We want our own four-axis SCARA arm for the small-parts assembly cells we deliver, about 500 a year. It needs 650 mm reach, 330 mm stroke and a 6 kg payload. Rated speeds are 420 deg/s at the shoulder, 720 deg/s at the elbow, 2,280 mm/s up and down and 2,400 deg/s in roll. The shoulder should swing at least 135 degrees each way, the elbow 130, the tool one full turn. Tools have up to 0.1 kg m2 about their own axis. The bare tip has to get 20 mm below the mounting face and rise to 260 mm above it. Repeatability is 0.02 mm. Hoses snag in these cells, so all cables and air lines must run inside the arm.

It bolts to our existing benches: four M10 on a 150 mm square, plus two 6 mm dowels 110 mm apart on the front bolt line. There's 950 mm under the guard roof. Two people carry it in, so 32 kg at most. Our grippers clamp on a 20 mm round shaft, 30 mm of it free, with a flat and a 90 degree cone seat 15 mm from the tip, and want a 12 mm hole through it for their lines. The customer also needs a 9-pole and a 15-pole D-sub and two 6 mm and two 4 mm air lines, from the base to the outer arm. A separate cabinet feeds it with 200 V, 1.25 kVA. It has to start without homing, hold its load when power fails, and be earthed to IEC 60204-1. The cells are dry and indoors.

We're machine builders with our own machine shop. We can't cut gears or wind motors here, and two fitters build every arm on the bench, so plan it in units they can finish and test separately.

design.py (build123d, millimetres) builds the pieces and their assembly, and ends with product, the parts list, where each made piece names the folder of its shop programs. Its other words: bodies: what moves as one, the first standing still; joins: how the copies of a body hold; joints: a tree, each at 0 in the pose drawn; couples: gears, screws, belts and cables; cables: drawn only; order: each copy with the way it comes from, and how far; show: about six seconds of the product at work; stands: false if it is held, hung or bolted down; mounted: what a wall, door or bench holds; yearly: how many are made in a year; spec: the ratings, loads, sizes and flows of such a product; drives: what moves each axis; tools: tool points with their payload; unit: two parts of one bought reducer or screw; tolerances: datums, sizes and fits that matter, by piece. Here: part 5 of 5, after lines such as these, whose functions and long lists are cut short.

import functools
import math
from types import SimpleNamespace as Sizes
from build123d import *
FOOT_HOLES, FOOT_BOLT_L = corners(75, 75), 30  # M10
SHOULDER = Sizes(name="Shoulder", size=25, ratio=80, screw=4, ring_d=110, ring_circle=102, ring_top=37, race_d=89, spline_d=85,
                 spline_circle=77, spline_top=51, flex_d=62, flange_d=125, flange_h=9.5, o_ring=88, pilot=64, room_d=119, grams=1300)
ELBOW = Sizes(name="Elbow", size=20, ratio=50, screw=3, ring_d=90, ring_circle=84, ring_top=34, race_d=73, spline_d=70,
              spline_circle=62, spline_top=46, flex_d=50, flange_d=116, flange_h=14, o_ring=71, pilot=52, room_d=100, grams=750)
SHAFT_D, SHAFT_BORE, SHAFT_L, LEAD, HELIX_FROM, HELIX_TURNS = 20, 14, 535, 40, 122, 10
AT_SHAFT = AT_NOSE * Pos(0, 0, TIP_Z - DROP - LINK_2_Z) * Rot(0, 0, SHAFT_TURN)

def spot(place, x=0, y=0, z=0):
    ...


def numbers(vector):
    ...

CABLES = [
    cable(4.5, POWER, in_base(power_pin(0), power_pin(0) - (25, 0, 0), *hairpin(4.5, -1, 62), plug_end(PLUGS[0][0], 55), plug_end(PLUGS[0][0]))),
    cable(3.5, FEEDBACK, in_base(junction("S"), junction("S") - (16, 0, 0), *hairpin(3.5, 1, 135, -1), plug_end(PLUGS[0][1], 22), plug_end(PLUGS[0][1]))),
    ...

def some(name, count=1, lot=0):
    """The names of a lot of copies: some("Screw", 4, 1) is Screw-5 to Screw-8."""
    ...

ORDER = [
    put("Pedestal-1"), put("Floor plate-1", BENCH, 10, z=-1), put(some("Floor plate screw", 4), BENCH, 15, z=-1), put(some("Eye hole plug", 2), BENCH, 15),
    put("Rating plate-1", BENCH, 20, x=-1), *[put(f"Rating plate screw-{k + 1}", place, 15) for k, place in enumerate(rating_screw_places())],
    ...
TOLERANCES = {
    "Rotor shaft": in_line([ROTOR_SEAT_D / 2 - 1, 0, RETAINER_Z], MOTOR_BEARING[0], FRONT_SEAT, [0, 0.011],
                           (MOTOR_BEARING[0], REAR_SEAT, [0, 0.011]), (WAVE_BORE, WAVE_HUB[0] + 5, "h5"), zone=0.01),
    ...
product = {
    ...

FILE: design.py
    "couples": [
        {"follows": "shoulder rotor", "drive": "shoulder", "ratio": -SHOULDER.ratio, "between": ["Shoulder wave generator-1", "Shoulder flexspline-1"], "unit": True},
        {"follows": "elbow rotor", "drive": "elbow", "ratio": ELBOW.ratio, "between": ["Elbow wave generator-1", "Elbow flexspline-1"], "unit": True},
        # The screw nut also turns once with each turn of the roll, or the shaft would screw itself along; that share is left out
        {"follows": "screw nut", "drive": "lift", "ratio": -360 / LEAD, "between": ["Ball screw nut-1", "Ball screw spline shaft-1"], "unit": True},
        {"follows": "lift rotor", "drive": "screw nut", "between": ["Lift motor pulley-1", "Screw nut pulley-1"], "belt": "Lift belt-1"},
        {"follows": "intermediate shaft", "drive": "roll", "between": ["Roll pinion-1", "Spline nut pulley-1"], "belt": "Spline nut belt-1"},
        {"follows": "roll rotor", "drive": "intermediate shaft", "between": ["Roll motor pulley-1", "Intermediate pulley-1"], "belt": "Roll motor belt-1"}],
    "drives": [
        {"joint": "shoulder", "by": ["Motor stator-1", "Motor rotor-1"], "rated": 76, "peak": 178, "speed": 420},
        {"joint": "elbow", "by": ["Motor stator-2", "Motor rotor-2"], "rated": 33, "peak": 73, "speed": 720},
        {"joint": "lift", "by": ["Lift servomotor-1", "Lift servomotor shaft-1"], "rated": 128, "peak": 380, "speed": 2280, "brake": True, "with": "roll"},
        {"joint": "roll", "by": ["Roll servomotor-1", "Roll servomotor shaft-1"], "rated": 3.7, "peak": 11, "speed": 2400, "brake": True}],
    "tools": [{"on": "Ball screw spline shaft-1", "at": numbers(spot(AT_SHAFT)), "payload_kg": 6}],
    "tolerances": TOLERANCES,
    "cables": CABLES,
    "order": ORDER,
    "show": [
        {"move": {"lift": -120}, "seconds": 0.6}, {"move": {"lift": 100}, "seconds": 0.6},
        {"move": {"shoulder": -125, "elbow": 120, "roll": 180}, "seconds": 1.5},
        {"move": {"lift": -120}, "seconds": 0.6}, {"move": {"roll": -90}, "seconds": 0.6}, {"move": {"lift": 100}, "seconds": 0.6},
        {"move": {"shoulder": 0, "elbow": 0, "roll": 0}, "seconds": 1.3}, {"move": {"lift": 0}, "seconds": 0.4}],
    "stands": False,
    "mounted": ["Pedestal-1", *some("Foot bolt", 4)],
    # The watts are the controller's 1.25 kVA; the four motors give 1100 W together
    "spec": {"grams": 28000, "volts": 200, "watts": 1250, "mates": [["Pedestal-1", f"holes {2 * FOOT_HOLES[-1][0]}"]]},
}
